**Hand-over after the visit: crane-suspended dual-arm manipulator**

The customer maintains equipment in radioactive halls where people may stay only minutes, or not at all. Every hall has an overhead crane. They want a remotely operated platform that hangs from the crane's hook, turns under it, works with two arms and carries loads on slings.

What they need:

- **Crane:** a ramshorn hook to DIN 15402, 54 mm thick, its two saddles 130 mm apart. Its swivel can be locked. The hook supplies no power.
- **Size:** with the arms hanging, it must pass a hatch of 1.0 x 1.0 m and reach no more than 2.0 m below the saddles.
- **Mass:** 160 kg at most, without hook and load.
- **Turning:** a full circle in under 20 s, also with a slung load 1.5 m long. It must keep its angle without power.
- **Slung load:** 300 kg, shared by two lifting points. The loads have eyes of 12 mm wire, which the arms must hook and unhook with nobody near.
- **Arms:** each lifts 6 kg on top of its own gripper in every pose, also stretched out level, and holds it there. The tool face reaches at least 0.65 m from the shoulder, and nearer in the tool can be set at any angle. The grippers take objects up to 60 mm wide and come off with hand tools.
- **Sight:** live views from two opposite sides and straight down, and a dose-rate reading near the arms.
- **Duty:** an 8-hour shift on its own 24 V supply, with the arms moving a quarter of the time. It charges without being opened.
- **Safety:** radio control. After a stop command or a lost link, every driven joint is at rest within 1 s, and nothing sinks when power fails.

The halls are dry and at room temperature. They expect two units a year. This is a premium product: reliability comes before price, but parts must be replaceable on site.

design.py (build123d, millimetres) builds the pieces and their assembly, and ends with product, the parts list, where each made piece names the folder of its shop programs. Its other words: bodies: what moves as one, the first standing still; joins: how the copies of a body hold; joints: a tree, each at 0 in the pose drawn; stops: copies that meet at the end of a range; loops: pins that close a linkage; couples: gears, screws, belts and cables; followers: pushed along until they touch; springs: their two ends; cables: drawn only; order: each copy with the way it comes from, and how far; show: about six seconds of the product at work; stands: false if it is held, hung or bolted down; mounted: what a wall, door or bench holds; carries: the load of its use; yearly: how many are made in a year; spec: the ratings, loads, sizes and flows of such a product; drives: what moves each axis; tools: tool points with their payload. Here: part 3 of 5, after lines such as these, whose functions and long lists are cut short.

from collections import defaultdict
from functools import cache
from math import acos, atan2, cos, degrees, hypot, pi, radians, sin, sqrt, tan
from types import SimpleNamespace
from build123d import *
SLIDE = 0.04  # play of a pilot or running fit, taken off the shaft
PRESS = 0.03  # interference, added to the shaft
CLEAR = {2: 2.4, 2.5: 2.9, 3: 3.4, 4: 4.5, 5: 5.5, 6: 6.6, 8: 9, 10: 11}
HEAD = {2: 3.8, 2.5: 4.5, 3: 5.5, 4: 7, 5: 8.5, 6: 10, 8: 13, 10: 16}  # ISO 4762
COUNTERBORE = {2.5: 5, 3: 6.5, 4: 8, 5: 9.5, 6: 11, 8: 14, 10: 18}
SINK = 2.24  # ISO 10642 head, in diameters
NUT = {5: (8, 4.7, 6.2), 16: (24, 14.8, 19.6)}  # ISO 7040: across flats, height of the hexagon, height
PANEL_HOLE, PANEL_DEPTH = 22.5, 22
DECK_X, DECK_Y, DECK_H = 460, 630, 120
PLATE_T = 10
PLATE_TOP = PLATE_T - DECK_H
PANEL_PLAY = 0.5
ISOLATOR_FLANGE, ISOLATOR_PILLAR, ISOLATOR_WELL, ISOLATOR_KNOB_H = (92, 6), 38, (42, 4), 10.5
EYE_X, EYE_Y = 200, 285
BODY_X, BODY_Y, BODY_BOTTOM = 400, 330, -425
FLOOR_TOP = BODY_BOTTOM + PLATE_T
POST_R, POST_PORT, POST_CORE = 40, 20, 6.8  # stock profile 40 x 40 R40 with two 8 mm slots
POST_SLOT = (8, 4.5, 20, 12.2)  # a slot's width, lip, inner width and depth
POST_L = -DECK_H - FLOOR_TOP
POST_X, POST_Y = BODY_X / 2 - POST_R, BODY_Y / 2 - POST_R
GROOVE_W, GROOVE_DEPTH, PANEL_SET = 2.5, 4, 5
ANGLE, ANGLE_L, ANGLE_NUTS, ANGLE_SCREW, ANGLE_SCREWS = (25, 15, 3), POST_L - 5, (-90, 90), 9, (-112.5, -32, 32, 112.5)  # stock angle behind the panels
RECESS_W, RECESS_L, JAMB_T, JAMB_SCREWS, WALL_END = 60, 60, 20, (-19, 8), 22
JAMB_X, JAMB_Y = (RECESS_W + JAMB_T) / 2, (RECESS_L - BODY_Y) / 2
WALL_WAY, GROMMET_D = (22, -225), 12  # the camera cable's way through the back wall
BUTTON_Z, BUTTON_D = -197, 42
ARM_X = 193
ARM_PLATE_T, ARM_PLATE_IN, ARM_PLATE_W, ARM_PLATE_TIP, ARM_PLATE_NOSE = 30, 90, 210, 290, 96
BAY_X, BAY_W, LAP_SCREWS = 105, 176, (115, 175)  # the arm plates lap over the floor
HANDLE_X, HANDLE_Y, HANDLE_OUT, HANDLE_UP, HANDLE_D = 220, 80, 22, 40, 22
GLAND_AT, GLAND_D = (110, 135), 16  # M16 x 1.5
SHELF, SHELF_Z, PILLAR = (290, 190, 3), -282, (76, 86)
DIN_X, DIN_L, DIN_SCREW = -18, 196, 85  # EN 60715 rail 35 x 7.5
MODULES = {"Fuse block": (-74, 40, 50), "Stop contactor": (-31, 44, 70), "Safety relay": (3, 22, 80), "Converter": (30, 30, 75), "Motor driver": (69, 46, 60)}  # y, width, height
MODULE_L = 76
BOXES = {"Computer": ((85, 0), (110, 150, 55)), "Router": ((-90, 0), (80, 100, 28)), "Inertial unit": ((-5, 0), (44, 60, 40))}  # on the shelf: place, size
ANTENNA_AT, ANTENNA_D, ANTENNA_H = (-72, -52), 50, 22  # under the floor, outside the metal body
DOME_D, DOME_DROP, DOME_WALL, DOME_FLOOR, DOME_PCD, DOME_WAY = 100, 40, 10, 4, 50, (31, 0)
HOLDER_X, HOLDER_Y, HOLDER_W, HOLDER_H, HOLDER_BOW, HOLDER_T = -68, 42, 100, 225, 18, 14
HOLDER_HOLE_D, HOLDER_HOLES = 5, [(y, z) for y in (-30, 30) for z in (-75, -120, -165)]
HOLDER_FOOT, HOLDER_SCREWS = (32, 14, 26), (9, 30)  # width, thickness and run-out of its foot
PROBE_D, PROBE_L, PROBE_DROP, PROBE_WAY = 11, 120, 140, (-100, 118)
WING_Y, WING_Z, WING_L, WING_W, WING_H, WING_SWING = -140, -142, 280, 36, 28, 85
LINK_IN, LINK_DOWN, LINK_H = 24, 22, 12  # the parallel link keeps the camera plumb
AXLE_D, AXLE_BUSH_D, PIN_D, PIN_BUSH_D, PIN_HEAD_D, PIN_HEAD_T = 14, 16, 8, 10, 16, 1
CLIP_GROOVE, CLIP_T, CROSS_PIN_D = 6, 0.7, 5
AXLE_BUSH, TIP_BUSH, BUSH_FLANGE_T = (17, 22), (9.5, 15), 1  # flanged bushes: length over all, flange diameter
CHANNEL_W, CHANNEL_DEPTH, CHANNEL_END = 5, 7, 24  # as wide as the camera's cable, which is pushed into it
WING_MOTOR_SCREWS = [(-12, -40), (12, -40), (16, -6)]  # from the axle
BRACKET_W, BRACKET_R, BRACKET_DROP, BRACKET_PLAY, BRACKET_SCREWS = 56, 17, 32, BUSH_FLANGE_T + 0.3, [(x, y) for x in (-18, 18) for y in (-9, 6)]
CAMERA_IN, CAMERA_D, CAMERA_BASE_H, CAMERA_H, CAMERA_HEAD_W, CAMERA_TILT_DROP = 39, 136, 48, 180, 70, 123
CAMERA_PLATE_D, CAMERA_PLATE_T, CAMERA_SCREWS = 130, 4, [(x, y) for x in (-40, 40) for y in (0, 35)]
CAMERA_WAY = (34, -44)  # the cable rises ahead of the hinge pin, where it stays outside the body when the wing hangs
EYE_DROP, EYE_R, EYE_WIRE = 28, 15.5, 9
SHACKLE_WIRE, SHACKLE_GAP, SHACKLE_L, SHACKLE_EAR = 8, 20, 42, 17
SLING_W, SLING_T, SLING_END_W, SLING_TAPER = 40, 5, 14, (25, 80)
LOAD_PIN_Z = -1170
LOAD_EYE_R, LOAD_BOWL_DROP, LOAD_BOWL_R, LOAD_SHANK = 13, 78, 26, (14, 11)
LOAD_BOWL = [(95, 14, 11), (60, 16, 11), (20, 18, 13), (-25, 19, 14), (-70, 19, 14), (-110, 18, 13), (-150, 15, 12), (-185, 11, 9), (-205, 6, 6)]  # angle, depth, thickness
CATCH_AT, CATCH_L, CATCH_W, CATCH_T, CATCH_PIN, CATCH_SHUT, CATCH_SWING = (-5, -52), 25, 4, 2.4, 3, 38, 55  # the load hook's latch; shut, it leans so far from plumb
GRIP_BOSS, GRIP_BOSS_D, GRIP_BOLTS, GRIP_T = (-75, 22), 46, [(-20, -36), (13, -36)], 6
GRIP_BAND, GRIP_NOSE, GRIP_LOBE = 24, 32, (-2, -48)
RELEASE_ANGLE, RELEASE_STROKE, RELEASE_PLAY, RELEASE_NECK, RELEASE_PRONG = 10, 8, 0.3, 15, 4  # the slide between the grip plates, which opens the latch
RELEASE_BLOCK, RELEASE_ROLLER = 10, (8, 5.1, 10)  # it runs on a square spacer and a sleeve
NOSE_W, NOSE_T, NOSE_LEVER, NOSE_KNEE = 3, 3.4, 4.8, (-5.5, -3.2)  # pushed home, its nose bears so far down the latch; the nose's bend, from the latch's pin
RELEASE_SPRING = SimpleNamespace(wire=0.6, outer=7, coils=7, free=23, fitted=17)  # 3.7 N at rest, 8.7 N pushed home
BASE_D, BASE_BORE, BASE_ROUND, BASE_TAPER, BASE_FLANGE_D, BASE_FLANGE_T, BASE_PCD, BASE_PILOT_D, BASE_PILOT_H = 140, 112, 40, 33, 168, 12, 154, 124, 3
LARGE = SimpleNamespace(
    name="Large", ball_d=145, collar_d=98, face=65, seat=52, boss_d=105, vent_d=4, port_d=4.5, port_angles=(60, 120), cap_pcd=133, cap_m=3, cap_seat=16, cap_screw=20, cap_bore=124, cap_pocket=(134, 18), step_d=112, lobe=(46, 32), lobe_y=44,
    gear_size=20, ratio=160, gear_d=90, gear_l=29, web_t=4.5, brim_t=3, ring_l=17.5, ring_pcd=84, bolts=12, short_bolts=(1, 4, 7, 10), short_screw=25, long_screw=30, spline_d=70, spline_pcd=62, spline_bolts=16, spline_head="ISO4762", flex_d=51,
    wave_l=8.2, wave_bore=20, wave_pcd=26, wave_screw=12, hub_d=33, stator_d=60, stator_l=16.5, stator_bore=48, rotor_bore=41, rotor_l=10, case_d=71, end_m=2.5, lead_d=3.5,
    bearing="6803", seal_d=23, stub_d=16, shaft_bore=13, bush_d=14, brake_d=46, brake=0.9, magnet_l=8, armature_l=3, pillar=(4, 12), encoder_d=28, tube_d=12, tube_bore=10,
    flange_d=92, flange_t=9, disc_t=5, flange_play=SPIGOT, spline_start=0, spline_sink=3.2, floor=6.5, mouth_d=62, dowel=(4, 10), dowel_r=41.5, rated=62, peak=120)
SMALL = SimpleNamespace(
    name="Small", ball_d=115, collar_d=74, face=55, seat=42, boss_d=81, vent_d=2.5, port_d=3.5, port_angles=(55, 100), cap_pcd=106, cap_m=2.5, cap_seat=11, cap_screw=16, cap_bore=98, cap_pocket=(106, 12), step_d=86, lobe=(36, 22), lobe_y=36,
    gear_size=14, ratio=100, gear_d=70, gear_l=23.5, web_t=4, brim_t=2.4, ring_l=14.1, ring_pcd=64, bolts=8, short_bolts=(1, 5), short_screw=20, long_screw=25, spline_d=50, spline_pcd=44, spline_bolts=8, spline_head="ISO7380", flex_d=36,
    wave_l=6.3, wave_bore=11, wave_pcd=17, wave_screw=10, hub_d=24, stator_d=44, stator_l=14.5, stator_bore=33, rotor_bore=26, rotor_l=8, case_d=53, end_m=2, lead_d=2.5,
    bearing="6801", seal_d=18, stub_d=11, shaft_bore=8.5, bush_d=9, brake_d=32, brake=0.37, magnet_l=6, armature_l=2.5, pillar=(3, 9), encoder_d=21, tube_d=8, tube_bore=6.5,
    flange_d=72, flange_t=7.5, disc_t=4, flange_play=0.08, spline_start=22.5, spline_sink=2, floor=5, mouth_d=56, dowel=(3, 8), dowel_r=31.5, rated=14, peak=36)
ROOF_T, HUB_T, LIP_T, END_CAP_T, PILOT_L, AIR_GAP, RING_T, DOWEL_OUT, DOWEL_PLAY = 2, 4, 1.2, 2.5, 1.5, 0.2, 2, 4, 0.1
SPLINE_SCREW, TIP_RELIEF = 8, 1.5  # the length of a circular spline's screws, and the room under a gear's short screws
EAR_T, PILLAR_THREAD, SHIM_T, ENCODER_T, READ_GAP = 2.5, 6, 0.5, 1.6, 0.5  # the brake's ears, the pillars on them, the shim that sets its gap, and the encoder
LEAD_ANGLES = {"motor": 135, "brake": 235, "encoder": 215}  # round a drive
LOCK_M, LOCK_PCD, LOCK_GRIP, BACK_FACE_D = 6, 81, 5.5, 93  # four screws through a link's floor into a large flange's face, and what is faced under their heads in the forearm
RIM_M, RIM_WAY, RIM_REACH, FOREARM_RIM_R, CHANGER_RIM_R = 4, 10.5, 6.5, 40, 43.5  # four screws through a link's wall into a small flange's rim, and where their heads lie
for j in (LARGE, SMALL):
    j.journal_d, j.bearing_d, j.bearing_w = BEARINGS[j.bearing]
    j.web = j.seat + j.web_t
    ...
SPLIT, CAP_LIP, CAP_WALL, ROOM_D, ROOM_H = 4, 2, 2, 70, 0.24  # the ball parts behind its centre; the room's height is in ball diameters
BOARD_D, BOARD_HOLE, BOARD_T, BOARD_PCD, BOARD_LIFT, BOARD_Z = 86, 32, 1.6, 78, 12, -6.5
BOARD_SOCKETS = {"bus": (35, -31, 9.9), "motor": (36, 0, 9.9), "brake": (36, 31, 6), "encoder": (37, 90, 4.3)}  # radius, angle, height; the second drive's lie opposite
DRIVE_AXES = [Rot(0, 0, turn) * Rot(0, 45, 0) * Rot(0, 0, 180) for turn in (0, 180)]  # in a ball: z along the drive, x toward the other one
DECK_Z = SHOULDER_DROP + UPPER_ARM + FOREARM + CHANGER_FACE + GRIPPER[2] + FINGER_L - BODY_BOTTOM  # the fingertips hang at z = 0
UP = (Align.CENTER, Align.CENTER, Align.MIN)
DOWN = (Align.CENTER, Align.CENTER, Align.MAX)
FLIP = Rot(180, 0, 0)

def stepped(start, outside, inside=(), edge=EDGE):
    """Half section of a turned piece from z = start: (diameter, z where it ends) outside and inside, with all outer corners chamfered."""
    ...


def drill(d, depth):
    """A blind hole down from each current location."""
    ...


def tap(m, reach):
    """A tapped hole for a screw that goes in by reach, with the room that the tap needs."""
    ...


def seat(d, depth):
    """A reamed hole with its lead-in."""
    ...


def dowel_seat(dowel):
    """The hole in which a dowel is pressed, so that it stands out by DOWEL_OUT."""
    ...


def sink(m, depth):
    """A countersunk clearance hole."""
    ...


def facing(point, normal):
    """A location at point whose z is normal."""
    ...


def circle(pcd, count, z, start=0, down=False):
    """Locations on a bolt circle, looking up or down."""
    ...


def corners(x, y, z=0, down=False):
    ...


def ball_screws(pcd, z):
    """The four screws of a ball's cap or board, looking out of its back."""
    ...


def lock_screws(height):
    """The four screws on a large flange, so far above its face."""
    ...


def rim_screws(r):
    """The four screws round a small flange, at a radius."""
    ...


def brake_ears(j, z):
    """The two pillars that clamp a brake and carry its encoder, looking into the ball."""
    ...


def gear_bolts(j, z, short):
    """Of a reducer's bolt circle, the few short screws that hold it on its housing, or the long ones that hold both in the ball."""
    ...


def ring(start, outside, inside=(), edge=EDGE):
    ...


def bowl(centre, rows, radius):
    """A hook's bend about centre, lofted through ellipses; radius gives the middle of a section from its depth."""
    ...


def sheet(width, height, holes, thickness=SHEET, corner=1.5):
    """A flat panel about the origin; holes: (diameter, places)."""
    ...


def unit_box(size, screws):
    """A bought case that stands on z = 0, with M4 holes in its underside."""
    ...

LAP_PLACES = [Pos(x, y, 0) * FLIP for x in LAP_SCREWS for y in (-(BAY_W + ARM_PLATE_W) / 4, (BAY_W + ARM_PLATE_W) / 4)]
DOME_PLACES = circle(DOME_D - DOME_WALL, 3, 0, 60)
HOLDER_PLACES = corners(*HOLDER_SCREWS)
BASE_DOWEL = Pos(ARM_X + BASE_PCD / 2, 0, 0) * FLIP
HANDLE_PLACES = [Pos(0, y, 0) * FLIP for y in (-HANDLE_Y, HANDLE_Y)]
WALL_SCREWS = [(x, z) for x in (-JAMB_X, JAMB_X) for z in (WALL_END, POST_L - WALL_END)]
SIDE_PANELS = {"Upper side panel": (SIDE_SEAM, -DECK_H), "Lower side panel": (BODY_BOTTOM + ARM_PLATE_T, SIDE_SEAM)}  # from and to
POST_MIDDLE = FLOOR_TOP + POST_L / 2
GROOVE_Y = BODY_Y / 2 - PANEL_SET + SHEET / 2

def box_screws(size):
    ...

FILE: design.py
def make_arm_plate():
    """z = 0 is its underside and x = 0 the middle of the body. Its rim laps over the floor plate."""
    flare, ear = BODY_X / 2 + 1, POST_Y - 1
    with BuildPart() as plate:
        with BuildSketch() as nose:
            half = [(BAY_X, BAY_W / 2), (flare, BAY_W / 2), (flare, ear), (ARM_PLATE_TIP, ARM_PLATE_NOSE / 2)]
            Polygon(*half, *[(x, -y) for x, y in half[::-1]], align=None)
            fillet(nose.vertices().filter_by(lambda v: abs(v.Y) < POST_Y - 10 and v.X < flare + 1), 6.5)
            fillet(nose.vertices().filter_by(lambda v: abs(v.Y) > POST_Y - 10), 1.5)
        extrude(amount=ARM_PLATE_T)
        with BuildSketch(Plane.XY.offset(PLATE_T)) as lap:
            half = [(ARM_PLATE_IN, ARM_PLATE_W / 2), (flare, ARM_PLATE_W / 2), (flare, ear - 8), (flare + 5, ear - 8)]
            Polygon(*half, *[(x, -y) for x, y in half[::-1]], align=None)
            fillet(lap.vertices().filter_by(lambda v: abs(abs(v.Y) - ARM_PLATE_W / 2) < 0.1), 6.5)
        extrude(amount=ARM_PLATE_T - PLATE_T)
        with Locations(Pos(ARM_X, 0, 0) * FLIP):
            seat(BASE_PILOT_D, BASE_PILOT_H + 1)
        with Locations(BASE_DOWEL):
            dowel_seat(LARGE.dowel)
        with Locations(*[Pos(ARM_X, 0, 0) * place for place in circle(BASE_PCD, 4, 0, 45, down=True)], *[Pos(0, 0, PLATE_T) * place for place in LAP_PLACES]):
            tap(6, 12)
        with Locations(*[Pos(HANDLE_X, 0, 0) * place for place in HANDLE_PLACES]):
            CounterBoreHole(CLEAR[6] / 2, COUNTERBORE[6] / 2, 12)
        with Locations(*ACCESSORY_HOLES):
            tap(8, 12)
    return plate.part


CUT_CORNER = Vector(ARM_PLATE_TIP - BODY_X / 2 - 1, ARM_PLATE_NOSE / 2 - POST_Y + 1)
ACCESSORY_HOLES = [facing((BODY_X / 2 + 1 + CUT_CORNER.X * 0.3, side * (POST_Y - 1 + CUT_CORNER.Y * 0.3), ARM_PLATE_T / 2), (-CUT_CORNER.Y, side * CUT_CORNER.X, 0)) for side in (-1, 1)]


POST_FACES = [Plane((POST_PORT, 0, 0), x_dir=(1, 0, 0), z_dir=(0, -1, 0)).location, Plane((0, POST_PORT, 0), x_dir=(0, 1, 0), z_dir=(-1, 0, 0)).location]  # on a slot: x toward the round face, y along it, z outward


def slot_outline(width, lip, inner, depth, start=0):
    """Across a post's slot or its nut, with the post's face at y = 0."""
    half = [(width / 2, start), (width / 2, lip), (inner / 2, lip), (inner / 2, lip + 1.5), (width / 2, depth)]
    return [*half, *[(-x, y) for x, y in half[::-1]]]


def body_post_section():
    """A quarter round with a slot in each flat face and a core hole that takes an M8 thread."""
    with BuildSketch() as section:
        Circle(POST_R)
        Rectangle(POST_R, POST_R, align=Align.MIN, mode=Mode.INTERSECT)
        slot = [(POST_PORT + x, y) for x, y in slot_outline(*POST_SLOT)]
        Polygon(*slot, align=None, mode=Mode.SUBTRACT)
        Polygon(*[(y, x) for x, y in slot[::-1]], align=None, mode=Mode.SUBTRACT)
        with Locations((POST_PORT, POST_PORT)):
            Circle(POST_CORE / 2, mode=Mode.SUBTRACT)
    return section.sketch


def make_body_post():
    with BuildPart() as post:
        extrude(body_post_section(), POST_L / 2, both=True)
        with Locations(Pos(POST_PORT, POST_PORT, POST_L / 2), Pos(POST_PORT, POST_PORT, -POST_L / 2) * FLIP):
            drill(8, 24)
    return post.part


def make_slot_nut():
    """Under the post's face at z = 0."""
    width, lip, _, _ = POST_SLOT
    with BuildPart() as nut:
        with BuildSketch(Plane.XZ):
            Polygon(*[(x, -y) for x, y in slot_outline(width - 0.3, lip, 13.5, 9, 1.5)[::-1]], align=None)
        extrude(amount=11, both=True)
        drill(5, 10)
    return nut.part


ANGLE_BACK = POST_R - PANEL_SET - POST_PORT  # from the slot to the panel

def make_panel_angle():
    """Its corner on the z axis: the long leg lies on a post's slot, the short leg carries a panel."""
    long, short, wall = ANGLE
    with BuildPart() as angle:
        with BuildSketch():
            Polygon((0, 0), (long, 0), (long, wall), (wall, wall), (wall, short), (0, short), align=None)
        extrude(amount=ANGLE_L / 2, both=True)
        with Locations(*[facing((ANGLE_BACK, 0, z), (0, -1, 0)) for z in ANGLE_NUTS]):
            drill(CLEAR[5], wall)
        with Locations(*[facing((0, ANGLE_SCREW, z), (-1, 0, 0)) for z in ANGLE_SCREWS]):
            drill(4, wall)
    return angle.part


def jamb(side):
    """A side of a wing's recess, standing on z = 0, with the wing's axle and the link's pin; side is the way its outer face looks."""
    y, z = WING_Y - JAMB_Y, WING_Z - FLOOR_TOP
    with BuildPart() as part:
        Box(JAMB_T, RECESS_L, POST_L, align=UP)
        with Locations((side * JAMB_T / 2, -GROOVE_Y - JAMB_Y, 0)):
            Box(2 * GROOVE_DEPTH, GROOVE_W, POST_L, align=UP, mode=Mode.SUBTRACT)
        with Locations(facing((-side * JAMB_T / 2, y, z), (-side, 0, 0))):
            seat(AXLE_BUSH_D, JAMB_T)
        with Locations(facing((-side * JAMB_T / 2, y + LINK_IN, z - LINK_DOWN), (-side, 0, 0))):
            seat(PIN_D, JAMB_T / 2 + 0.3)
        with Locations(*[Pos(0, y, POST_L) for y in JAMB_SCREWS], *[Pos(0, y, 0) * FLIP for y in JAMB_SCREWS]):
            tap(5, 10)
        with Locations(*[facing((0, RECESS_L / 2, z), (0, 1, 0)) for z in (WALL_END, POST_L - WALL_END)]):
            tap(4, 8)
    return part.part


def make_plain_jamb():
    return jamb(-1)


def make_motor_jamb():
    with BuildPart() as part:
        add(jamb(1))
        with Locations(*[facing((-JAMB_T / 2, WING_Y - JAMB_Y + y, WING_Z - FLOOR_TOP + z), (-1, 0, 0)) for y, z in WING_MOTOR_SCREWS]):
            sink(5, JAMB_T)
    return part.part


WALL_HOLE = (WALL_WAY[0], WALL_WAY[1] - FLOOR_TOP - POST_L / 2)


def make_grommet(hole, wall):
    return ring(-1.5, [(hole + 2.5, 0), (hole, wall), (hole + 2.5, wall + 1.5)], [(hole - 5, wall + 1.5)], 0.5)


def make_recess_wall():
    holes = [(CLEAR[4], [(x, z - POST_L / 2) for x, z in WALL_SCREWS]), (GROMMET_D, [WALL_HOLE])]
    return sheet(RECESS_W + 2 * JAMB_T, POST_L - PANEL_PLAY, holes)


END_PANEL_W = POST_X - JAMB_X - JAMB_T / 2 + GROOVE_DEPTH - PANEL_PLAY
END_PANEL_SCREWS = [(END_PANEL_W / 2 + PANEL_PLAY / 2 - ANGLE_SCREW, z) for z in ANGLE_SCREWS]


def make_end_panel():
    """One edge stands in a jamb's groove, the other is screwed on an angle."""
    return sheet(END_PANEL_W, POST_L - PANEL_PLAY, [(CLEAR[4], END_PANEL_SCREWS)])


def side_screws(name):
    low, high = SIDE_PANELS[name]
    return [(way * (POST_Y - ANGLE_SCREW), POST_MIDDLE + z - (low + high) / 2) for way in (-1, 1) for z in ANGLE_SCREWS if low < POST_MIDDLE + z < high]


def make_side_panel(name):
    low, high = SIDE_PANELS[name]
    button = [(PANEL_HOLE, [(0, BUTTON_Z - (low + high) / 2)])] if low < BUTTON_Z < high else []
    return sheet(2 * POST_Y - PANEL_PLAY, high - low - PANEL_PLAY, [(CLEAR[4], side_screws(name)), *button])


def make_box(size):
    return unit_box(size, box_screws(size))


def make_antenna():
    """Its stud is screwed into the floor from below."""
    with BuildPart() as antenna:
        Cone(ANTENNA_D / 2 - 3, ANTENNA_D / 2, ANTENNA_H, align=DOWN)
        fillet(antenna.edges().sort_by(Axis.Z)[0], 6)
        Cylinder(GLAND_D / 2, PLATE_T, align=UP)
    return antenna.part


def make_shelf():
    screws = [Pos(*at) * place * FLIP for at, size in BOXES.values() for place in box_screws(size)]
    return sheet(SHELF[0], SHELF[1], [(CLEAR[5], corners(*PILLAR)), (CLEAR[4], screws)], SHELF[2], 6)


PILLARS = {"Shelf pillar": SHELF_Z - SHELF[2] - FLOOR_TOP, "Cover pillar": -PLATE_TOP, "Isolator pillar": -PLATE_TOP - ISOLATOR_FLANGE[1]}


def make_pillar(length):
    with BuildPart() as pillar:
        with BuildSketch():
            RegularPolygon(5, 6, major_radius=False)
        extrude(amount=length)
        Cylinder(2.5, 8, align=DOWN)
        with Locations((0, 0, length)):
            drill(5, 12)
    return pillar.part


def make_clip_rail():
    with BuildPart() as clip:
        with BuildSketch(Plane.XZ):
            half = [(13.5, 0), (13.5, 6.5), (17.5, 6.5), (17.5, 7.5), (12.5, 7.5), (12.5, 1)]
            Polygon(*half, *[(-x, z) for x, z in half[::-1]], align=None)
        extrude(amount=DIN_L / 2, both=True)
        with Locations((0, -DIN_SCREW, 1), (0, DIN_SCREW, 1)):
            drill(CLEAR[5], 1)
    return clip.part


def make_module(name):
    """A case on the clip rail, which it grips behind both flanges."""
    _, width, height = MODULES[name]
    with BuildPart() as module:
        with BuildSketch(Plane.XZ):
            half = [(0, 7.5), (17.5, 7.5), (17.5, 6.5), (15, 6.5), (15, 4), (MODULE_L / 2, 4), (MODULE_L / 2, height - 6), (MODULE_L / 2 - 6, height)]
            Polygon(*half[1:], *[(-x, z) for x, z in half[:0:-1]], align=None)
        extrude(amount=width / 2, both=True)
    return module.part


DOME_SCREWS = circle(DOME_PCD, 3, 0, 60)


def dome_bracket_section():
    return stepped(-DOME_DROP, [(DOME_D, 0)], [(20, DOME_FLOOR - DOME_DROP), (DOME_D - 2 * DOME_WALL, 0)], edge=0.8)


def make_dome_bracket():
    """A cup under the floor that lowers the panoramic camera below the arm bases' flanges."""
    with BuildPart() as bracket:
        revolve(dome_bracket_section())
        with Locations(*DOME_PLACES):
            tap(4, 10)
        with Locations(*[Pos(0, 0, DOME_FLOOR - DOME_DROP) * place for place in DOME_SCREWS]):
            drill(CLEAR[4], DOME_FLOOR)
    return bracket.part


def make_panoramic_camera():
    with BuildPart() as camera:
        with BuildSketch(Plane.XZ):
            with BuildLine():
                Polyline((0, -40), (0, 0), (DOME_D / 2, 0), (DOME_D / 2, -12), (DOME_D / 2 - 8, -22), (24, -28))
                RadiusArc((24, -28), (0, -40), 30)
            make_face()
        revolve()
        with Locations(*DOME_SCREWS):
            drill(4, 9)
    return camera.part


def make_probe_holder():
    """A curved blade under the floor that carries the radiation probe between the arms."""
    with BuildPart() as holder:
        with BuildSketch(Plane.XZ):
            with BuildLine():
                half, (width, thick, run_out) = HOLDER_T / 2, HOLDER_FOOT
                front = ThreePointArc((half, -run_out), (half - HOLDER_BOW, -HOLDER_H / 2), (half + 6, -HOLDER_H))
                back = ThreePointArc((-half, -run_out), (-half - HOLDER_BOW, -HOLDER_H / 2), (6 - half, -HOLDER_H))
                Polyline(front @ 0, (width / 2, -thick), (width / 2, 0), (-width / 2, 0), (-width / 2, -thick), back @ 0)
                Line(front @ 1, back @ 1)
            make_face()
        extrude(amount=HOLDER_W / 2, both=True)
        with BuildSketch(Plane.YZ):
            Ellipse(16, 38)
            with Locations(*HOLDER_HOLES):
                Circle(HOLDER_HOLE_D / 2)
        extrude(amount=HOLDER_W, both=True, mode=Mode.SUBTRACT)
        with Locations(*HOLDER_PLACES):
            drill(5, 13)
        with Locations(PROBE_SEAT):
            Cylinder(HOLDER_T / 2 + 2, 40, align=DOWN)
            drill(PROBE_D + 0.2, 30)
            drill(5, HOLDER_W + 4)
    return holder.part


PROBE_SEAT = facing((1 - HOLDER_BOW, -HOLDER_W / 2 - 2, -PROBE_DROP), (0, -1, 0))


def make_radiation_probe():
    return ring(-30, [(PROBE_D, PROBE_L - 42), (PROBE_D + 2, PROBE_L - 30)], edge=1)


def make_insert():
    return ring(-8, [(5, 0)], [(4, 0)], 0)


def make_handle_ends():
    """The two moulded feet of a tube handle, with the core between them."""
    with BuildPart() as ends:
        for y in (-HANDLE_Y, HANDLE_Y):
            with BuildSketch(Plane.XZ.offset(-y)) as side:
                Polygon((-14, 0), (14, 0), (14, 12), (HANDLE_OUT + 9, HANDLE_UP - 11), (HANDLE_OUT - 9, HANDLE_UP + 11), (-14, 22), align=None)
                with Locations((HANDLE_OUT, HANDLE_UP)):
                    Circle(HANDLE_D / 2 + 4)
            extrude(amount=14, both=True)
        with Locations(Pos(HANDLE_OUT, 0, HANDLE_UP) * Rot(90, 0, 0)):
            Cylinder(HANDLE_D / 2 - 2, 2 * HANDLE_Y)
        with Locations(*HANDLE_PLACES):
            drill(6, 15)
    return ends.part


def make_handle_tube():
    return ring(14 - HANDLE_Y, [(HANDLE_D, HANDLE_Y - 14)], [(HANDLE_D - 4, HANDLE_Y - 14)], 0)


# ================================================================ camera wings; x is the hinges' direction, the wing points to -y
ALONG_X = Rot(0, 90, 0)
WING_MOTOR_X = JAMB_X + JAMB_T / 2
WING_MOTOR_HOLES = [facing((WING_MOTOR_X, y, z), (-1, 0, 0)) for y, z in WING_MOTOR_SCREWS]
LINK_SHIFT = Pos(0, LINK_IN, -LINK_DOWN)


def wing_bar(height):
    with BuildSketch(Plane.YZ) as side:
        with Locations((-WING_L / 2, 0)):
            SlotCenterToCenter(WING_L, height)
    return side.sketch


def make_wing():
    with BuildPart() as wing:
        extrude(wing_bar(WING_H), WING_W / 2, both=True)
        for side in (-1, 1):
            with BuildSketch(Plane.YZ.offset(side * WING_W / 2)):
                with Locations((-WING_L / 2, 0)):
                    SlotOverall(WING_L - 2 * CHANNEL_END, CHANNEL_W)
            extrude(amount=CHANNEL_DEPTH, both=True, mode=Mode.SUBTRACT)
        with Locations(Pos(WING_W / 2, 0, 0) * ALONG_X):
            seat(AXLE_D, WING_W)
        with Locations(*[facing((side * WING_W / 2, -WING_L, 0), (side, 0, 0)) for side in (-1, 1)]):
            seat(PIN_BUSH_D, WING_W)
        Hole(CROSS_PIN_D / 2)
    return wing.part


def make_wing_link():
    with BuildPart() as link:
        extrude(wing_bar(LINK_H), WING_W / 2, both=True)
        with Locations(*[Pos(WING_W / 2, y, 0) * ALONG_X for y in (0, -WING_L)]):
            seat(PIN_D, WING_W)
    return link.part


def make_camera_bracket():
    """A fork about the wing's tip at the origin."""
    back, gap, bridge = LINK_IN + 10, WING_W + 2 * BRACKET_PLAY, WING_H / 2 + 2
    with BuildPart() as bracket:
        with BuildSketch(Plane.YZ) as side:
            Polygon((-BRACKET_R, -BRACKET_DROP), (back, -BRACKET_DROP), (back, 8 - LINK_DOWN), (BRACKET_R, -6), (BRACKET_R, BRACKET_R), (-BRACKET_R, BRACKET_R), align=None)
            fillet(side.vertices().group_by(Axis.Y)[-1], BRACKET_R - 2)
            fillet(side.vertices().filter_by(lambda v: -BRACKET_DROP + 1 < v.Y < -1), 7)
        extrude(amount=BRACKET_W / 2, both=True)
        with Locations((0, 0, -bridge)):
            Box(gap, 4 * back, 2 * BRACKET_DROP, align=UP, mode=Mode.SUBTRACT)
        with BuildSketch(Plane.XY.offset(-bridge)):
            with Locations((0, LINK_IN - LINK_H / 2 - 6)):
                RectangleRounded(gap, 2 * back, 5.5, align=(Align.CENTER, Align.MIN))
        extrude(amount=-BRACKET_DROP, mode=Mode.SUBTRACT)
        with Locations(*[place * Pos(BRACKET_W / 2, 0, 0) * ALONG_X for place in (Pos(), LINK_SHIFT)]):
            seat(PIN_D, BRACKET_W)
        with Locations(*[Pos(x, y, -BRACKET_DROP) * FLIP for x, y in BRACKET_SCREWS]):
            tap(4, 8)
    return bracket.part


def make_hinge_pin():
    """Headed; its groove takes a DIN 6799 clip."""
    groove = -BRACKET_W - 0.1
    with BuildPart() as pin:
        revolve(stepped(groove - CLIP_T - 2.5, [(PIN_D - SLIDE, groove - CLIP_T - 0.05), (CLIP_GROOVE, groove), (PIN_D - SLIDE, 0), (PIN_HEAD_D, PIN_HEAD_T)], edge=0))
        chamfer(pin.edges().sort_by(Axis.Z)[0], 0.8)
    return pin.part


def make_link_pin():
    return ring(-JAMB_X, [(PIN_D - SLIDE, JAMB_X)], edge=0.5)


def make_camera_plate():
    """z = 0 is its underside, the origin the camera's axis."""
    with BuildPart() as plate:
        with BuildSketch():
            Circle(CAMERA_PLATE_D / 2)
            with Locations(CAMERA_WAY):
                Circle(5, mode=Mode.SUBTRACT)
        extrude(amount=CAMERA_PLATE_T)
        with Locations(*[(x, y, CAMERA_PLATE_T) for x, y in CAMERA_SCREWS]):
            sink(4, CAMERA_PLATE_T)
        with Locations(*[Pos(x, y - CAMERA_IN, 0) * FLIP for x, y in BRACKET_SCREWS]):
            sink(4, CAMERA_PLATE_T)
    return plate.part


def flanged_bush(bore, d, length, flange_d):
    """Its flange stands on z = 0."""
    return ring(BUSH_FLANGE_T - length, [(d + PRESS, 0), (flange_d, BUSH_FLANGE_T)], [(bore, BUSH_FLANGE_T)], 0.3)


def make_axle_bush():
    return flanged_bush(AXLE_D + SLIDE + PRESS, AXLE_BUSH_D, *AXLE_BUSH)


def make_tip_bush():
    return flanged_bush(PIN_D, PIN_BUSH_D, *TIP_BUSH)


def make_clip():
    with BuildPart() as clip:
        with BuildSketch():
            Circle(6)
            Circle(CLIP_GROOVE / 2, mode=Mode.SUBTRACT)
            Polygon((0, 2.6), (0, -2.6), (7, -2.9), (7, 2.9), align=None, mode=Mode.SUBTRACT)
        extrude(amount=CLIP_T)
    return clip.part


def make_wing_motor():
    """Worm gearbox with the motor's can below it and an absolute encoder on the axle's end."""
    with BuildPart() as motor:
        with BuildSketch(Plane.YZ.offset(WING_MOTOR_X)):
            with Locations((2.5, -16.5)):
                RectangleRounded(43, 71, 6)
        extrude(amount=42)
        with Locations((WING_MOTOR_X + 21, 3, -52)):
            Cylinder(19.5, 85, align=DOWN)
        with Locations(Pos(WING_MOTOR_X + 42, 0, 0) * ALONG_X):
            Cylinder(15, 10, align=UP)
            drill(AXLE_D + 0.05, 42)
        with Locations(*WING_MOTOR_HOLES):
            drill(5, 13)
    return motor.part


def make_wing_axle():
    with BuildPart() as axle:
        revolve(stepped(0.5 - WING_MOTOR_X, [(AXLE_D - 0.02, WING_MOTOR_X + 41.9)], edge=0.5))
        with Locations(ALONG_X):
            Hole(CROSS_PIN_D / 2)
    return axle.part


def make_camera_base():
    """Hung upside down: z = 0 is its mounting face."""
    with BuildPart() as base:
        revolve(stepped(-CAMERA_BASE_H, [(CAMERA_D, 0)], edge=1.5))
        revolve(stepped(-CAMERA_BASE_H, [(40.1, 13.95 - CAMERA_BASE_H), (50.1, 20.05 - CAMERA_BASE_H)], edge=0), mode=Mode.SUBTRACT)
        with Locations(*CAMERA_SCREWS):
            drill(4, 11)
    return base.part


CAMERA_TILT = Pos(0, 0, -CAMERA_TILT_DROP) * ALONG_X
CAMERA_HEAD_R, CAMERA_FRONT = 56, 48


def make_camera_yoke():
    top = -CAMERA_BASE_H - 0.6
    with BuildPart() as yoke:
        with Locations((0, 0, top)):
            Cone(CAMERA_D / 2 - 4, CAMERA_D / 2, CAMERA_H + top, align=DOWN)
        fillet(yoke.edges().sort_by(Axis.Z)[0], 9)
        with BuildSketch(Plane.YZ):
            Polygon((-CAMERA_D, top), (-62, top), (-CAMERA_FRONT - 2, -CAMERA_H), (-CAMERA_D, -CAMERA_H), align=None)
        extrude(amount=CAMERA_D, both=True, mode=Mode.SUBTRACT)
        with BuildSketch(Plane.XZ):
            with Locations((0, CAMERA_HEAD_R + 1 - CAMERA_TILT_DROP)):
                RectangleRounded(CAMERA_HEAD_W + 1, CAMERA_H, 0.4, align=(Align.CENTER, Align.MAX))
        extrude(amount=CAMERA_D, both=True, mode=Mode.SUBTRACT)
        revolve(stepped(top, [(40, 14 - CAMERA_BASE_H), (50, 20 - CAMERA_BASE_H)], edge=0))
        with Locations(CAMERA_TILT):
            Cylinder(8.05, CAMERA_HEAD_W + 24.1, mode=Mode.SUBTRACT)
    return yoke.part


def make_camera_head():
    with BuildPart() as head:
        with BuildSketch(Plane.YZ):
            with Locations((0, -CAMERA_TILT_DROP)):
                Circle(CAMERA_HEAD_R)
                Rectangle(2 * CAMERA_FRONT, 2 * CAMERA_HEAD_R, mode=Mode.INTERSECT)
        extrude(amount=CAMERA_HEAD_W / 2, both=True)
        with Locations(CAMERA_TILT):
            Cylinder(8, CAMERA_HEAD_W + 24)
        with Locations(facing((0, -CAMERA_FRONT, -CAMERA_TILT_DROP), (0, -1, 0))):
            Cone(20, 26, 3, align=DOWN, mode=Mode.SUBTRACT)
    return head.part


def make_camera_lens():
    return ring(0, [(39, 1.5)], edge=0.5)


# ================================================================ rigging
SHACKLE_R = (SHACKLE_GAP + SHACKLE_WIRE) / 2
CROWN_DROP = EYE_R - (EYE_WIRE + SHACKLE_WIRE) / 2  # of an upper shackle's crown under its eye's centre
EYE_Z = -DECK_H - EYE_DROP
BIGHT_R = SHACKLE_WIRE / 2 + 0.2
BIGHT_Z = LOAD_PIN_Z + SHACKLE_L - (SHACKLE_GAP - sqrt(SHACKLE_GAP ** 2 - SLING_END_W ** 2)) / 2 + 0.2
SLING_LEAN = degrees(atan2(EYE_X - BIGHT_R - SLING_T / 2, EYE_Z - BIGHT_Z))
SHACKLES = [Pos(side * EYE_X, 0, EYE_Z) * Rot(0, side * SLING_LEAN, 0) * Pos(0, 0, -CROWN_DROP - SHACKLE_L) for side in (-1, 1)]  # at their pins


def make_eye_nut():
    """M8; z = 0 is its bearing face."""
    with BuildPart() as nut:
        Cone(10, 13, 16, align=DOWN)
        with Locations(Pos(0, 0, -EYE_DROP) * Rot(90, 0, 0)):
            Torus(EYE_R, EYE_WIRE / 2)
        drill(8, 12)
    return nut.part


def make_shackle():
    """The pin runs along y through the origin, and screws into the ear at +y."""
    legs = SHACKLE_L - SHACKLE_R
    with BuildPart() as shackle:
        with BuildLine(Plane.YZ) as bow:
            Line((-SHACKLE_R, 5), (-SHACKLE_R, legs))
            ThreePointArc((-SHACKLE_R, legs), (0, SHACKLE_L), (SHACKLE_R, legs))
            Line((SHACKLE_R, legs), (SHACKLE_R, 5))
        with BuildSketch(Plane.XY.offset(5)):
            with Locations((0, -SHACKLE_R)):
                Circle(SHACKLE_WIRE / 2)
        sweep(path=bow.line)
        with Locations(*[Pos(0, y, 0) * Rot(90, 0, 0) for y in (-SHACKLE_R, SHACKLE_R)]):
            Cylinder(SHACKLE_EAR / 2, SHACKLE_WIRE + 0.4)
        with Locations(Rot(90, 0, 0)):
            Cylinder(4.15, SHACKLE_GAP, align=UP, mode=Mode.SUBTRACT)
            drill(8, SHACKLE_GAP)
    return shackle.part


SHACKLE_FACE = SHACKLE_R + SHACKLE_WIRE / 2 + 0.2


def make_shackle_pin():
    return ring(-SHACKLE_FACE, [(8, SHACKLE_FACE), (15, SHACKLE_FACE + 14)], edge=1)


def make_sling():
    """Webbing with a sewn eye at each end, hung as a V through the hook's shackle; folded narrow at eyes and bight."""
    top = SHACKLES[1].position
    bight = Vector(0, BIGHT_Z)
    with BuildPart() as sling:
        with BuildSketch(Plane.XZ):
            with Locations(bight):
                Circle(BIGHT_R + SLING_T)
                Rectangle(4 * SLING_T, 4 * SLING_T, align=(Align.CENTER, Align.MAX), mode=Mode.INTERSECT)
            for side in (-1, 1):
                edges = [(BIGHT_R, BIGHT_Z), (BIGHT_R + SLING_T, BIGHT_Z), (top.X + SLING_T / 2, top.Z), (top.X - SLING_T / 2, top.Z)]
                Polygon(*[(side * x, z) for x, z in edges[::side]], align=None)
                with Locations((side * top.X, top.Z)):
                    Circle(7.5)
                    Circle(4.05, mode=Mode.SUBTRACT)
            with Locations(bight):
                Circle(BIGHT_R, mode=Mode.SUBTRACT)
        extrude(amount=SLING_W / 2, both=True)
        with BuildSketch(Plane.YZ):
            narrow, eye, wide = SLING_END_W / 2, SHACKLE_GAP / 2 - 0.2, SLING_W / 2 + 0.1
            half = [(narrow, BIGHT_Z - 20), (narrow, BIGHT_Z + SLING_TAPER[0]), (wide, BIGHT_Z + SLING_TAPER[1]), (wide, top.Z - SLING_TAPER[1] + 15), (eye, top.Z - 12), (eye, top.Z + 20)]
            Polygon(*half, *[(-y, z) for y, z in half[::-1]], align=None)
        extrude(amount=2 * EYE_X, both=True, mode=Mode.INTERSECT)
    return sling.part


CATCH_AXIS = Pos(CATCH_AT[0], 0, CATCH_AT[1]) * Rot(90, 0, 0)


def make_load_hook():
    """Eye hook, slotted for its latch; the shackle's pin runs along y through the origin."""
    with BuildPart() as hook:
        add(bowl((0, 0, -LOAD_BOWL_DROP), LOAD_BOWL, lambda depth: LOAD_BOWL_R))
        with Locations(Pos(0, 0, 4 + EYE_WIRE / 2 - LOAD_EYE_R) * Rot(90, 0, 0)):
            Torus(LOAD_EYE_R, EYE_WIRE / 2)
        with Locations((0, 0, -17)):
            Box(*LOAD_SHANK, 40, align=DOWN)
        with Locations(CATCH_AXIS):
            Cylinder(CATCH_PIN + 0.5, LOAD_SHANK[1])
        with BuildSketch(Plane(CATCH_AXIS)):
            Polygon((0, 0), *[Vector(0, -2 * CATCH_L).rotate(Axis.Z, opened - CATCH_SHUT) for opened in (0, CATCH_SWING)], align=None)
            Circle(CATCH_L, mode=Mode.INTERSECT)
            offset(amount=CATCH_T / 2)
            Circle(CATCH_PIN + 0.1)
        extrude(amount=CATCH_W / 2 + 0.1, both=True, mode=Mode.SUBTRACT)
        with Locations(CATCH_AXIS):
            Hole((CATCH_PIN + 0.1) / 2)
    return hook.part


def make_load_latch():
    """With its rivet; the spring round that holds it against the inside of the hook's tip. The release slide swings it in."""
    with BuildPart() as latch:
        with BuildSketch(Plane(CATCH_AXIS)):
            Rectangle(CATCH_T, CATCH_L, -CATCH_SHUT, align=(Align.CENTER, Align.MAX))
            Circle(CATCH_PIN)
        extrude(amount=CATCH_W / 2, both=True)
        with Locations(CATCH_AXIS):
            Cylinder(CATCH_PIN / 2, LOAD_SHANK[1] - 0.4)
    return latch.part


def make_grip_plate():
    """One of two that clamp a hook's shank and give the gripper a round boss to take."""
    left, level = GRIP_BOLTS[0]
    with BuildPart() as plate:
        with BuildSketch() as outline:
            with Locations((left, level)):
                Rectangle(GRIP_NOSE - left, GRIP_BAND, align=(Align.MIN, Align.CENTER))
                Circle(GRIP_BAND / 2)
            fillet(outline.vertices().group_by(Axis.X)[-1], 4)
            with Locations(GRIP_LOBE):
                Ellipse(GRIP_BAND / 2 + 2, GRIP_BAND / 3)
            with BuildLine(mode=Mode.PRIVATE) as neck:
                Line((left, level), GRIP_BOSS)
            SlotArc(neck.wire(), 23)
            with Locations(GRIP_BOSS):
                Circle(GRIP_BOSS_D / 2)
            with Locations(*GRIP_BOLTS, GRIP_BOSS):
                Circle(CLEAR[5] / 2, mode=Mode.SUBTRACT)
        extrude(amount=GRIP_T)
    return plate.part


RELEASE_WAY = Vector(1, 0).rotate(Axis.Z, RELEASE_ANGLE)
RELEASE_SEAT = Pos(*GRIP_BOSS) * Rot(0, 0, RELEASE_ANGLE)  # on the spacer, x along the stroke
RELEASE_T = LOAD_SHANK[1] - 2 * RELEASE_PLAY
SPRING_SEAT = RELEASE_SEAT * facing((-RELEASE_BLOCK / 2, 0, RELEASE_T / 2), (-1, 0, 0))


def make_grip_spacer():
    """Square: the slide's guide, both its stops, and the seat of its spring."""
    with BuildPart() as spacer:
        Box(RELEASE_BLOCK, RELEASE_BLOCK, LOAD_SHANK[1], align=UP)
        Hole(CLEAR[5] / 2)
    return spacer.part


def make_release_slide():
    """Drawn at rest, its head proud of the plates' boss. The gripper that takes the boss pushes it home, and its nose holds the latch open for an eye of 12 mm wire; let go, both spring back."""
    back, roller = -RELEASE_WAY * RELEASE_STROKE, Pos(*GRIP_BOLTS[0]) * Rot(0, 0, RELEASE_ANGLE)
    gap = RELEASE_ROLLER[0] + 2 * RELEASE_PLAY
    tip = Vector(CATCH_AT) + Vector(-(CATCH_T + NOSE_W) / 2, -NOSE_LEVER).rotate(Axis.Z, CATCH_SWING - CATCH_SHUT - 1) + back
    knee = Vector(CATCH_AT) + Vector(NOSE_KNEE) + back
    with BuildPart() as slide:
        with BuildSketch():
            with Locations(Vector(GRIP_BOSS) + back):
                Circle(GRIP_BOSS_D / 2 - 0.2)
            SlotCenterPoint((Vector(GRIP_BOSS) + Vector(GRIP_BOLTS[0]) + back) / 2, Vector(GRIP_BOLTS[0]) + back / 2, RELEASE_NECK)
            with Locations(roller * Pos(-RELEASE_STROKE, 0)):
                Circle(gap / 2 + RELEASE_PRONG)
                Rectangle(RELEASE_STROKE + NOSE_W, gap + 2 * RELEASE_PRONG, align=(Align.MIN, Align.CENTER))
            with Locations(roller):
                SlotCenterToCenter(2 * (RELEASE_STROKE + RELEASE_PLAY), gap, mode=Mode.SUBTRACT)
            with Locations(RELEASE_SEAT * Pos(-RELEASE_STROKE / 2, 0)):
                Rectangle(RELEASE_BLOCK + RELEASE_STROKE, RELEASE_BLOCK + 2 * RELEASE_PLAY, mode=Mode.SUBTRACT)
        extrude(amount=RELEASE_T)
        with BuildSketch(Plane.XY.offset(RELEASE_T / 2)):
            Polygon(knee, *[(roller * Pos(x, -(gap + RELEASE_PRONG) / 2)).position for x in (1, -RELEASE_STROKE)], align=None)
            offset(amount=NOSE_W / 2)
            SlotCenterPoint((knee + tip) / 2, tip, NOSE_W)
        extrude(amount=NOSE_T / 2, both=True)
        with Locations(SPRING_SEAT):
            Cylinder(RELEASE_SPRING.outer / 2 + RELEASE_PLAY, RELEASE_SPRING.fitted, align=UP, mode=Mode.SUBTRACT)
    return slide.part


def make_release_spring():
    s = RELEASE_SPRING
    return ring(0, [(s.outer, s.fitted)], [(s.outer - 2 * s.wire, s.fitted)], 0)


def make_release_roller():
    d, bore, length = RELEASE_ROLLER
    return ring(0, [(d, length)], [(bore, length)])


# ================================================================ screws and nuts
def make_screw(kind, m, length):
    with BuildPart() as screw:
        if kind == "ISO4762":
            top = m
            revolve(stepped(-length, [(m, 0), (HEAD[m], top)], edge=0.1 * m))
        elif kind == "ISO10642":
            top, cone = 0, (SINK - 1) * m / 2
            Cylinder(m / 2, length, align=DOWN)
            Cone(m / 2, SINK * m / 2, cone, align=DOWN)
        else:
            top = 0.55 * m
            revolve(Plane.XZ * Face(Wire.make_polygon([(0, -length), (m / 2, -length), (m / 2, 0), (0.95 * m, 0), (0.95 * m, 0.08 * m), (0.75 * m, 0.36 * m), (0.4 * m, top), (0, top)])))
        with BuildSketch(Plane.XY.offset(top)):
            RegularPolygon(m * (0.4 if kind == "ISO4762" else 0.31), 6, major_radius=False)
        extrude(amount=-0.42 * m, mode=Mode.SUBTRACT)
    return screw.part


def make_lock_nut(m):
    flats, hexagon, height = NUT[m]
    with BuildPart() as nut:
        with BuildSketch():
            RegularPolygon(flats / 2, 6, major_radius=False)
        extrude(amount=hexagon)
        Cylinder(0.47 * flats, height, align=UP)
        Hole(m / 2)
    return nut.part


# ================================================================ where each copy sits, in the order in which it is fitted
PLACES, BODIES = defaultdict(list), defaultdict(list, adapter=[])
JOINS, JOINTS, STOPS, LOOPS, COUPLES, FOLLOWERS, SPRINGS, DRIVES, TOOLS, CABLES, SCREWS = [], [], [], [], [], [], [], [], [], [], {}
SCREW_NAMES = {"ISO4762": "Cap screw", "ISO10642": "Countersunk screw", "ISO7380": "Button screw"}
X, Y, Z = Vector(1, 0, 0), Vector(0, 1, 0), Vector(0, 0, 1)
TOP = Pos(0, 0, DECK_Z)


def point(frame, at=(0, 0, 0)):
    return [round(v, 3) for v in (frame * Pos(at)).position]


def heading(frame, way=Z):
    return [round(v, 5) for v in (frame * Pos(way)).position - frame.position]


class Bench:
    """Steps of assembly in one frame and on one body; with a name, a group that is built aside."""

    def __init__(self, frame, body, name=None, steps=None):
        self.frame, self.body, self.name, self.steps = frame, body, name, [] if steps is None else steps

    def at(self, place, body=None):
        """The same steps, carried on in another frame."""
        return Bench(self.frame * place, body or self.body, self.name, self.steps)

    def aside(self, name, place=Pos(), body=None):
        return Bench(self.frame * place, body or self.body, name)

    def step(self, names, way, travel, **more):
        self.steps.append({"put": names, **({"from": heading(self.frame, way), "travel": travel} if way else {}), **more})

    def place(self, piece, place, body=None):
        PLACES[piece].append(self.frame * place)
        BODIES[body or self.body].append(name := f"{piece}-{len(PLACES[piece])}")
        return name

    def put(self, piece, place=Pos(), way=None, travel=100, body=None, join=(), **more):
        name = self.place(piece, place, body)
        self.step([name], way, travel, **more)
        JOINS.extend([name, other, how] for other, how in zip(join[::2], join[1::2]))
        return name

    def each(self, piece, places, way, travel=100, **more):
        self.step(names := [self.place(piece, place) for place in places], way, travel, **more)
        return names

    def unit(self, parts, way=None, travel=100):
        """The parts of one bought unit: (piece, place, body)."""
        self.step(names := [self.place(*part) for part in parts], way, travel)
        return names

    def screws(self, kind, m, length, places, room=10, side=None):
        """side: the move that brings them in line with their holes, from there outward."""
        SCREWS[piece := f"{SCREW_NAMES[kind]} M{m}x{length}"] = (kind, m, length)
        ways = defaultdict(list)
        for place in places:
            ways[tuple(heading(place))].append(place)
        for way, same in ways.items():
            if side:
                self.each(piece, same, None, path=[heading(self.frame, Vector(way) * (length + room)), heading(self.frame, side)])
            else:
                self.each(piece, same, Vector(way), length + room)

    def dowel(self, j, face, holder):
        """Pressed into a face that looks along the location's z."""
        self.put(f"{j.name} dowel", face * Pos(0, 0, DOWEL_OUT) * FLIP, Vector(heading(face)), 15, join=(holder, "press"))

    def take(self, group, way, travel):
        self.steps.append({"group": group.name, "steps": group.steps})
        self.step(["@" + group.name], way, travel)

    def bearing(self, number, place, way, travel, turning, seat=None, shaft=None):
        outer, inner = self.unit([(f"Bearing {number} outer ring", place, None), (f"Bearing {number} inner ring", place, turning)], way, travel)
        JOINS.extend([ring, other, "press"] for ring, other in ((outer, seat), (inner, shaft)) if other)
        return outer, inner


def hinge(name, on, moves, frame, span=None, axis=Z, kind="hinge", **more):
    JOINTS.append({"name": name, "type": kind, "on": on, "moves": moves, "at": point(frame), "axis": heading(frame, axis), **({"range": span} if span else {}), **more})


def drive(joint, by, rated, peak, speed, brake=True):
    DRIVES.append({"joint": joint, "by": list(by), "rated": rated, "peak": peak, "speed": speed, "brake": brake})


def cable(d, colour, *stretches):
    """A cable through the corners of its stretches, (body, frame, points), each rounded at a little over three diameters; a corner that flexes between two bodies, at six."""
    spots = [(body, Vector(point(frame, at))) for body, frame, points in stretches for at in points]
    ways = [(b[1] - a[1]).normalized() for a, b in zip(spots, spots[1:])]
    through = [(*spots[0], ways[0])]
    for (body, corner), before, after in zip(spots[1:], ways, ways[1:]):
        first, second, bend = (body, body, 3.3) if isinstance(body, str) else (*body, 6)
        reach = bend * d * tan(radians(before.get_angle(after)) / 2)
        through += [(first, corner - before * reach, before), (second, corner + after * reach, after)] if reach > 0.3 else [(first, corner, after)]
    through.append((*spots[-1], ways[-1]))
    CABLES.append({"d": d, "finish": f"{colour} rubber", "through": [[body, [round(v, 2) for v in at], [round(v, 3) for v in way]] for body, at, way in through]})

def to_socket(lead, hole, depth):
    """In a ball, for its first drive: down through the board's hole, across under the cap, and up into a socket."""
    r, angle, height = BOARD_SOCKETS[lead]
    x, y = r * cos(radians(angle)), r * sin(radians(angle))
    return [(*hole, -depth), (x, y, -depth), (x, y, BOARD_Z - BOARD_T - height)]


def build_ball(bench, j, name, centre, ways, links, joints, spans, buses):
    """A two-axis module whose drives look along ways; links: the body before it, its own, and the one after; buses: the diameters of the leads from its two sockets to its board.

    Each drive is built whole and comes out whole, after its long screws. Its encoder rings are set with a weak retaining compound, and pull off on the bench. The reducer's joint faces get liquid gasket.
    """
    first, second = ways
    ball = bench.aside(name, Plane(centre, x_dir=first - second, z_dir=first + second).location, links[1])
    own = lambda piece: f"{j.name} {piece}"
    ball.put(own("ball shell"))
    ball.sockets = []
    for k, (axis, joint, output, span, bus) in enumerate(zip(DRIVE_AXES, joints, links[::2], spans, buses)):
        rotor_body = f"{joint} rotor"
        motor = ball.aside(f"{joint} drive", axis)
        housing = motor.put(own("drive housing"))
        motor.put(own("collar"), way=Z, travel=40, join=(housing, "press"))
        _, front = motor.bearing(j.bearing, Pos(0, 0, j.front_z), -Z, 40, rotor_body, housing)
        stator = motor.put(own("stator"), way=-Z, travel=30, join=(housing, "glue"))
        spindle = motor.aside(f"{joint} spindle", body=rotor_body)
        shaft = spindle.put(own("rotor shaft"))
        spindle.put(own("tube bush"), way=-Z, travel=15, join=(shaft, "press"))
        rotor = spindle.put(own("rotor"), way=-Z, travel=45, join=(shaft, "glue"))
        rear, _ = spindle.at(Pos(), links[1]).bearing(j.bearing, Pos(0, 0, j.rear_z), -Z, 30, rotor_body, shaft=shaft)
        motor.take(spindle, -Z, 60)  # a sleeve through the seal's empty seat backs the front bearing's inner ring
        motor.put(own("seal"), Pos(0, 0, j.seal_z), Z, 25, join=(housing, "press"))
        motor.put(own("wave hub"), way=Z, travel=25, body=rotor_body, join=(shaft, "press"))
        cap = motor.put(own("end cap"), way=-Z, travel=30)
        JOINS.extend([[front, shaft, "press"], [rear, cap, "glue"]])
        motor.screws("ISO4762", j.end_m, 8, circle(j.end_pcd, 3, j.rear_z, 60, down=True))
        motor.put(own("brake magnet"), way=-Z, travel=25)
        motor.each(own("brake pillar"), brake_ears(j, j.rear_z - EAR_T), -Z, 20)
        motor.put(own("brake shim"), way=-Z, travel=25, body=rotor_body)
        motor.put(own("brake armature"), way=-Z, travel=25, body=rotor_body, join=(shaft, "press"))  # home on the shim; the press bears on the shaft's nose
        motor.put(own("rotor encoder ring"), way=-Z, travel=10, body=rotor_body, join=(shaft, "glue"))
        motor.put(own("encoder"), way=-Z, travel=10)
        motor.screws("ISO4762", j.end_m, PILLAR_THREAD, brake_ears(j, j.encoder_z))
        gear = [(own("flexspline"), Pos(), None), (own("output bearing"), Pos(), None), (own("circular spline"), Pos(), output), (own("wave generator"), Pos(), rotor_body)]
        _, _, spline, wave = motor.unit(gear, Z, 40)
        motor.screws("ISO4762", 3, j.short_screw, gear_bolts(j, j.ring_top, short=True))
        motor.at(Pos(), rotor_body).screws("ISO7380", 3, j.wave_screw, circle(j.wave_pcd, 4, j.wave_top))
        out = motor.aside(f"{joint} output", body=output)
        flange = out.put(own("output flange"))
        out.put(own("inner seal"), Pos(0, 0, j.inner_seal_top) * FLIP, -Z, 15, join=(flange, "press"))
        out.dowel(j, Pos(j.dowel_r, 0, j.flange_top), flange)
        tube = out.put(own("cable tube"), way=Z, travel=80, join=(flange, "press"))
        ball.sockets.append(out.put("Joint socket", Pos(0, 0, j.flange_top), Z, 15, join=(flange, "glue")))
        motor.take(out, Z, 80)
        motor.at(Pos(), output).screws(j.spline_head, 3, SPLINE_SCREW, circle(j.spline_pcd, j.spline_bolts, j.flange_top - j.spline_sink, j.spline_start))
        motor.put(own("output encoder ring"), way=-Z, travel=10, body=output, join=(tube, "glue"))
        stage = ball.at(axis)
        stage.take(motor, Z, 70)
        stage.screws("ISO4762", 3, j.long_screw, gear_bolts(j, j.ring_top, short=False), room=20)
        hinge(joint, links[k], links[k + 1], stage.frame, [-span, span])
        hinge(rotor_body, links[1], rotor_body, stage.frame)
        COUPLES.append({"follows": rotor_body, "drive": joint, "ratio": (j.ratio + 1) * (2 * k - 1), "between": [wave, spline], "unit": True})
        drive(joint, (stator, rotor), j.rated, j.peak, 72)
        leads = [("motor", j.lead_d - 0.5, "orange", j.lead_r, j.stator_z, 16, (2, -10), 29), ("brake", 1.5, "red", j.brake_d / 2 + 1.5, j.rear_z - EAR_T, 11, (5, 11), 22),
                 ("encoder", 2, "grey", j.encoder_d / 2 - 1.3, j.encoder_z, 7, (8, 7), 22)]
        half = ball.frame * Rot(0, 0, 180 * k)
        for lead, d, colour, r, start, turn, hole, depth in leads:
            inner = [*(point(DRIVE_AXES[0] * Rot(0, 0, LEAD_ANGLES[lead]), (r, 0, z)) for z in (start, turn)), (*hole, -3)]
            cable(d, colour, (links[1], half, inner + to_socket(lead, hole, depth)))
        hole = (-14, 0.2 - (j.tube_bore - bus) / 2)
        cable(bus, "black", (output, stage.frame, [(0, 0, j.tube_top), (0, 0, j.gear_top)]), (links[1], half, [point(DRIVE_AXES[0], (0, 0, j.tube_end + 8)), (*hole, -14), *to_socket("bus", hole, 22 + 3.5 * bus)]))
    ball.each("Board spacer", ball_screws(BOARD_PCD, BOARD_Z + BOARD_LIFT), -Z, 20)
    ball.put("Drive board", Pos(0, 0, BOARD_Z) * FLIP, -Z, 20)
    ball.screws("ISO4762", 3, 20, ball_screws(BOARD_PCD, BOARD_Z - BOARD_T))
    ball.put(own("ball cap"), FLIP, -Z, 40)
    ball.screws("ISO4762", j.cap_m, j.cap_screw, ball_screws(j.cap_pcd, -SPLIT - j.cap_seat))
    return ball


def plug_in(ball, j, k, body):
    """The plug of a link's harness, which is pulled out of the link's mouth for this."""
    ball.at(DRIVE_AXES[k], body).put("Joint plug", Pos(0, 0, j.flange_top), Z, 20, join=(ball.sockets[k], "press"))


def lock(bench, ball, k, body, grip=LOCK_GRIP):
    """Four screws clamp a link's floor on a large flange, 8.5 deep in it and tightened to 8 kN each; the faces carry the torque by friction."""
    Bench(ball.frame * DRIVE_AXES[k], body, steps=bench.steps).screws("ISO4762", LOCK_M, round(grip + LARGE.flange_t - 0.5), lock_screws(grip), room=70)


def lock_rim(bench, ball, k, body, r):
    """Four countersunk screws, 6 deep in a small flange, pin a link on it without play."""
    Bench(ball.frame * DRIVE_AXES[k], body, steps=bench.steps).screws("ISO10642", RIM_M, round(r - SMALL.flange_d / 2 + RIM_REACH - 0.25), rim_screws(r), room=20)
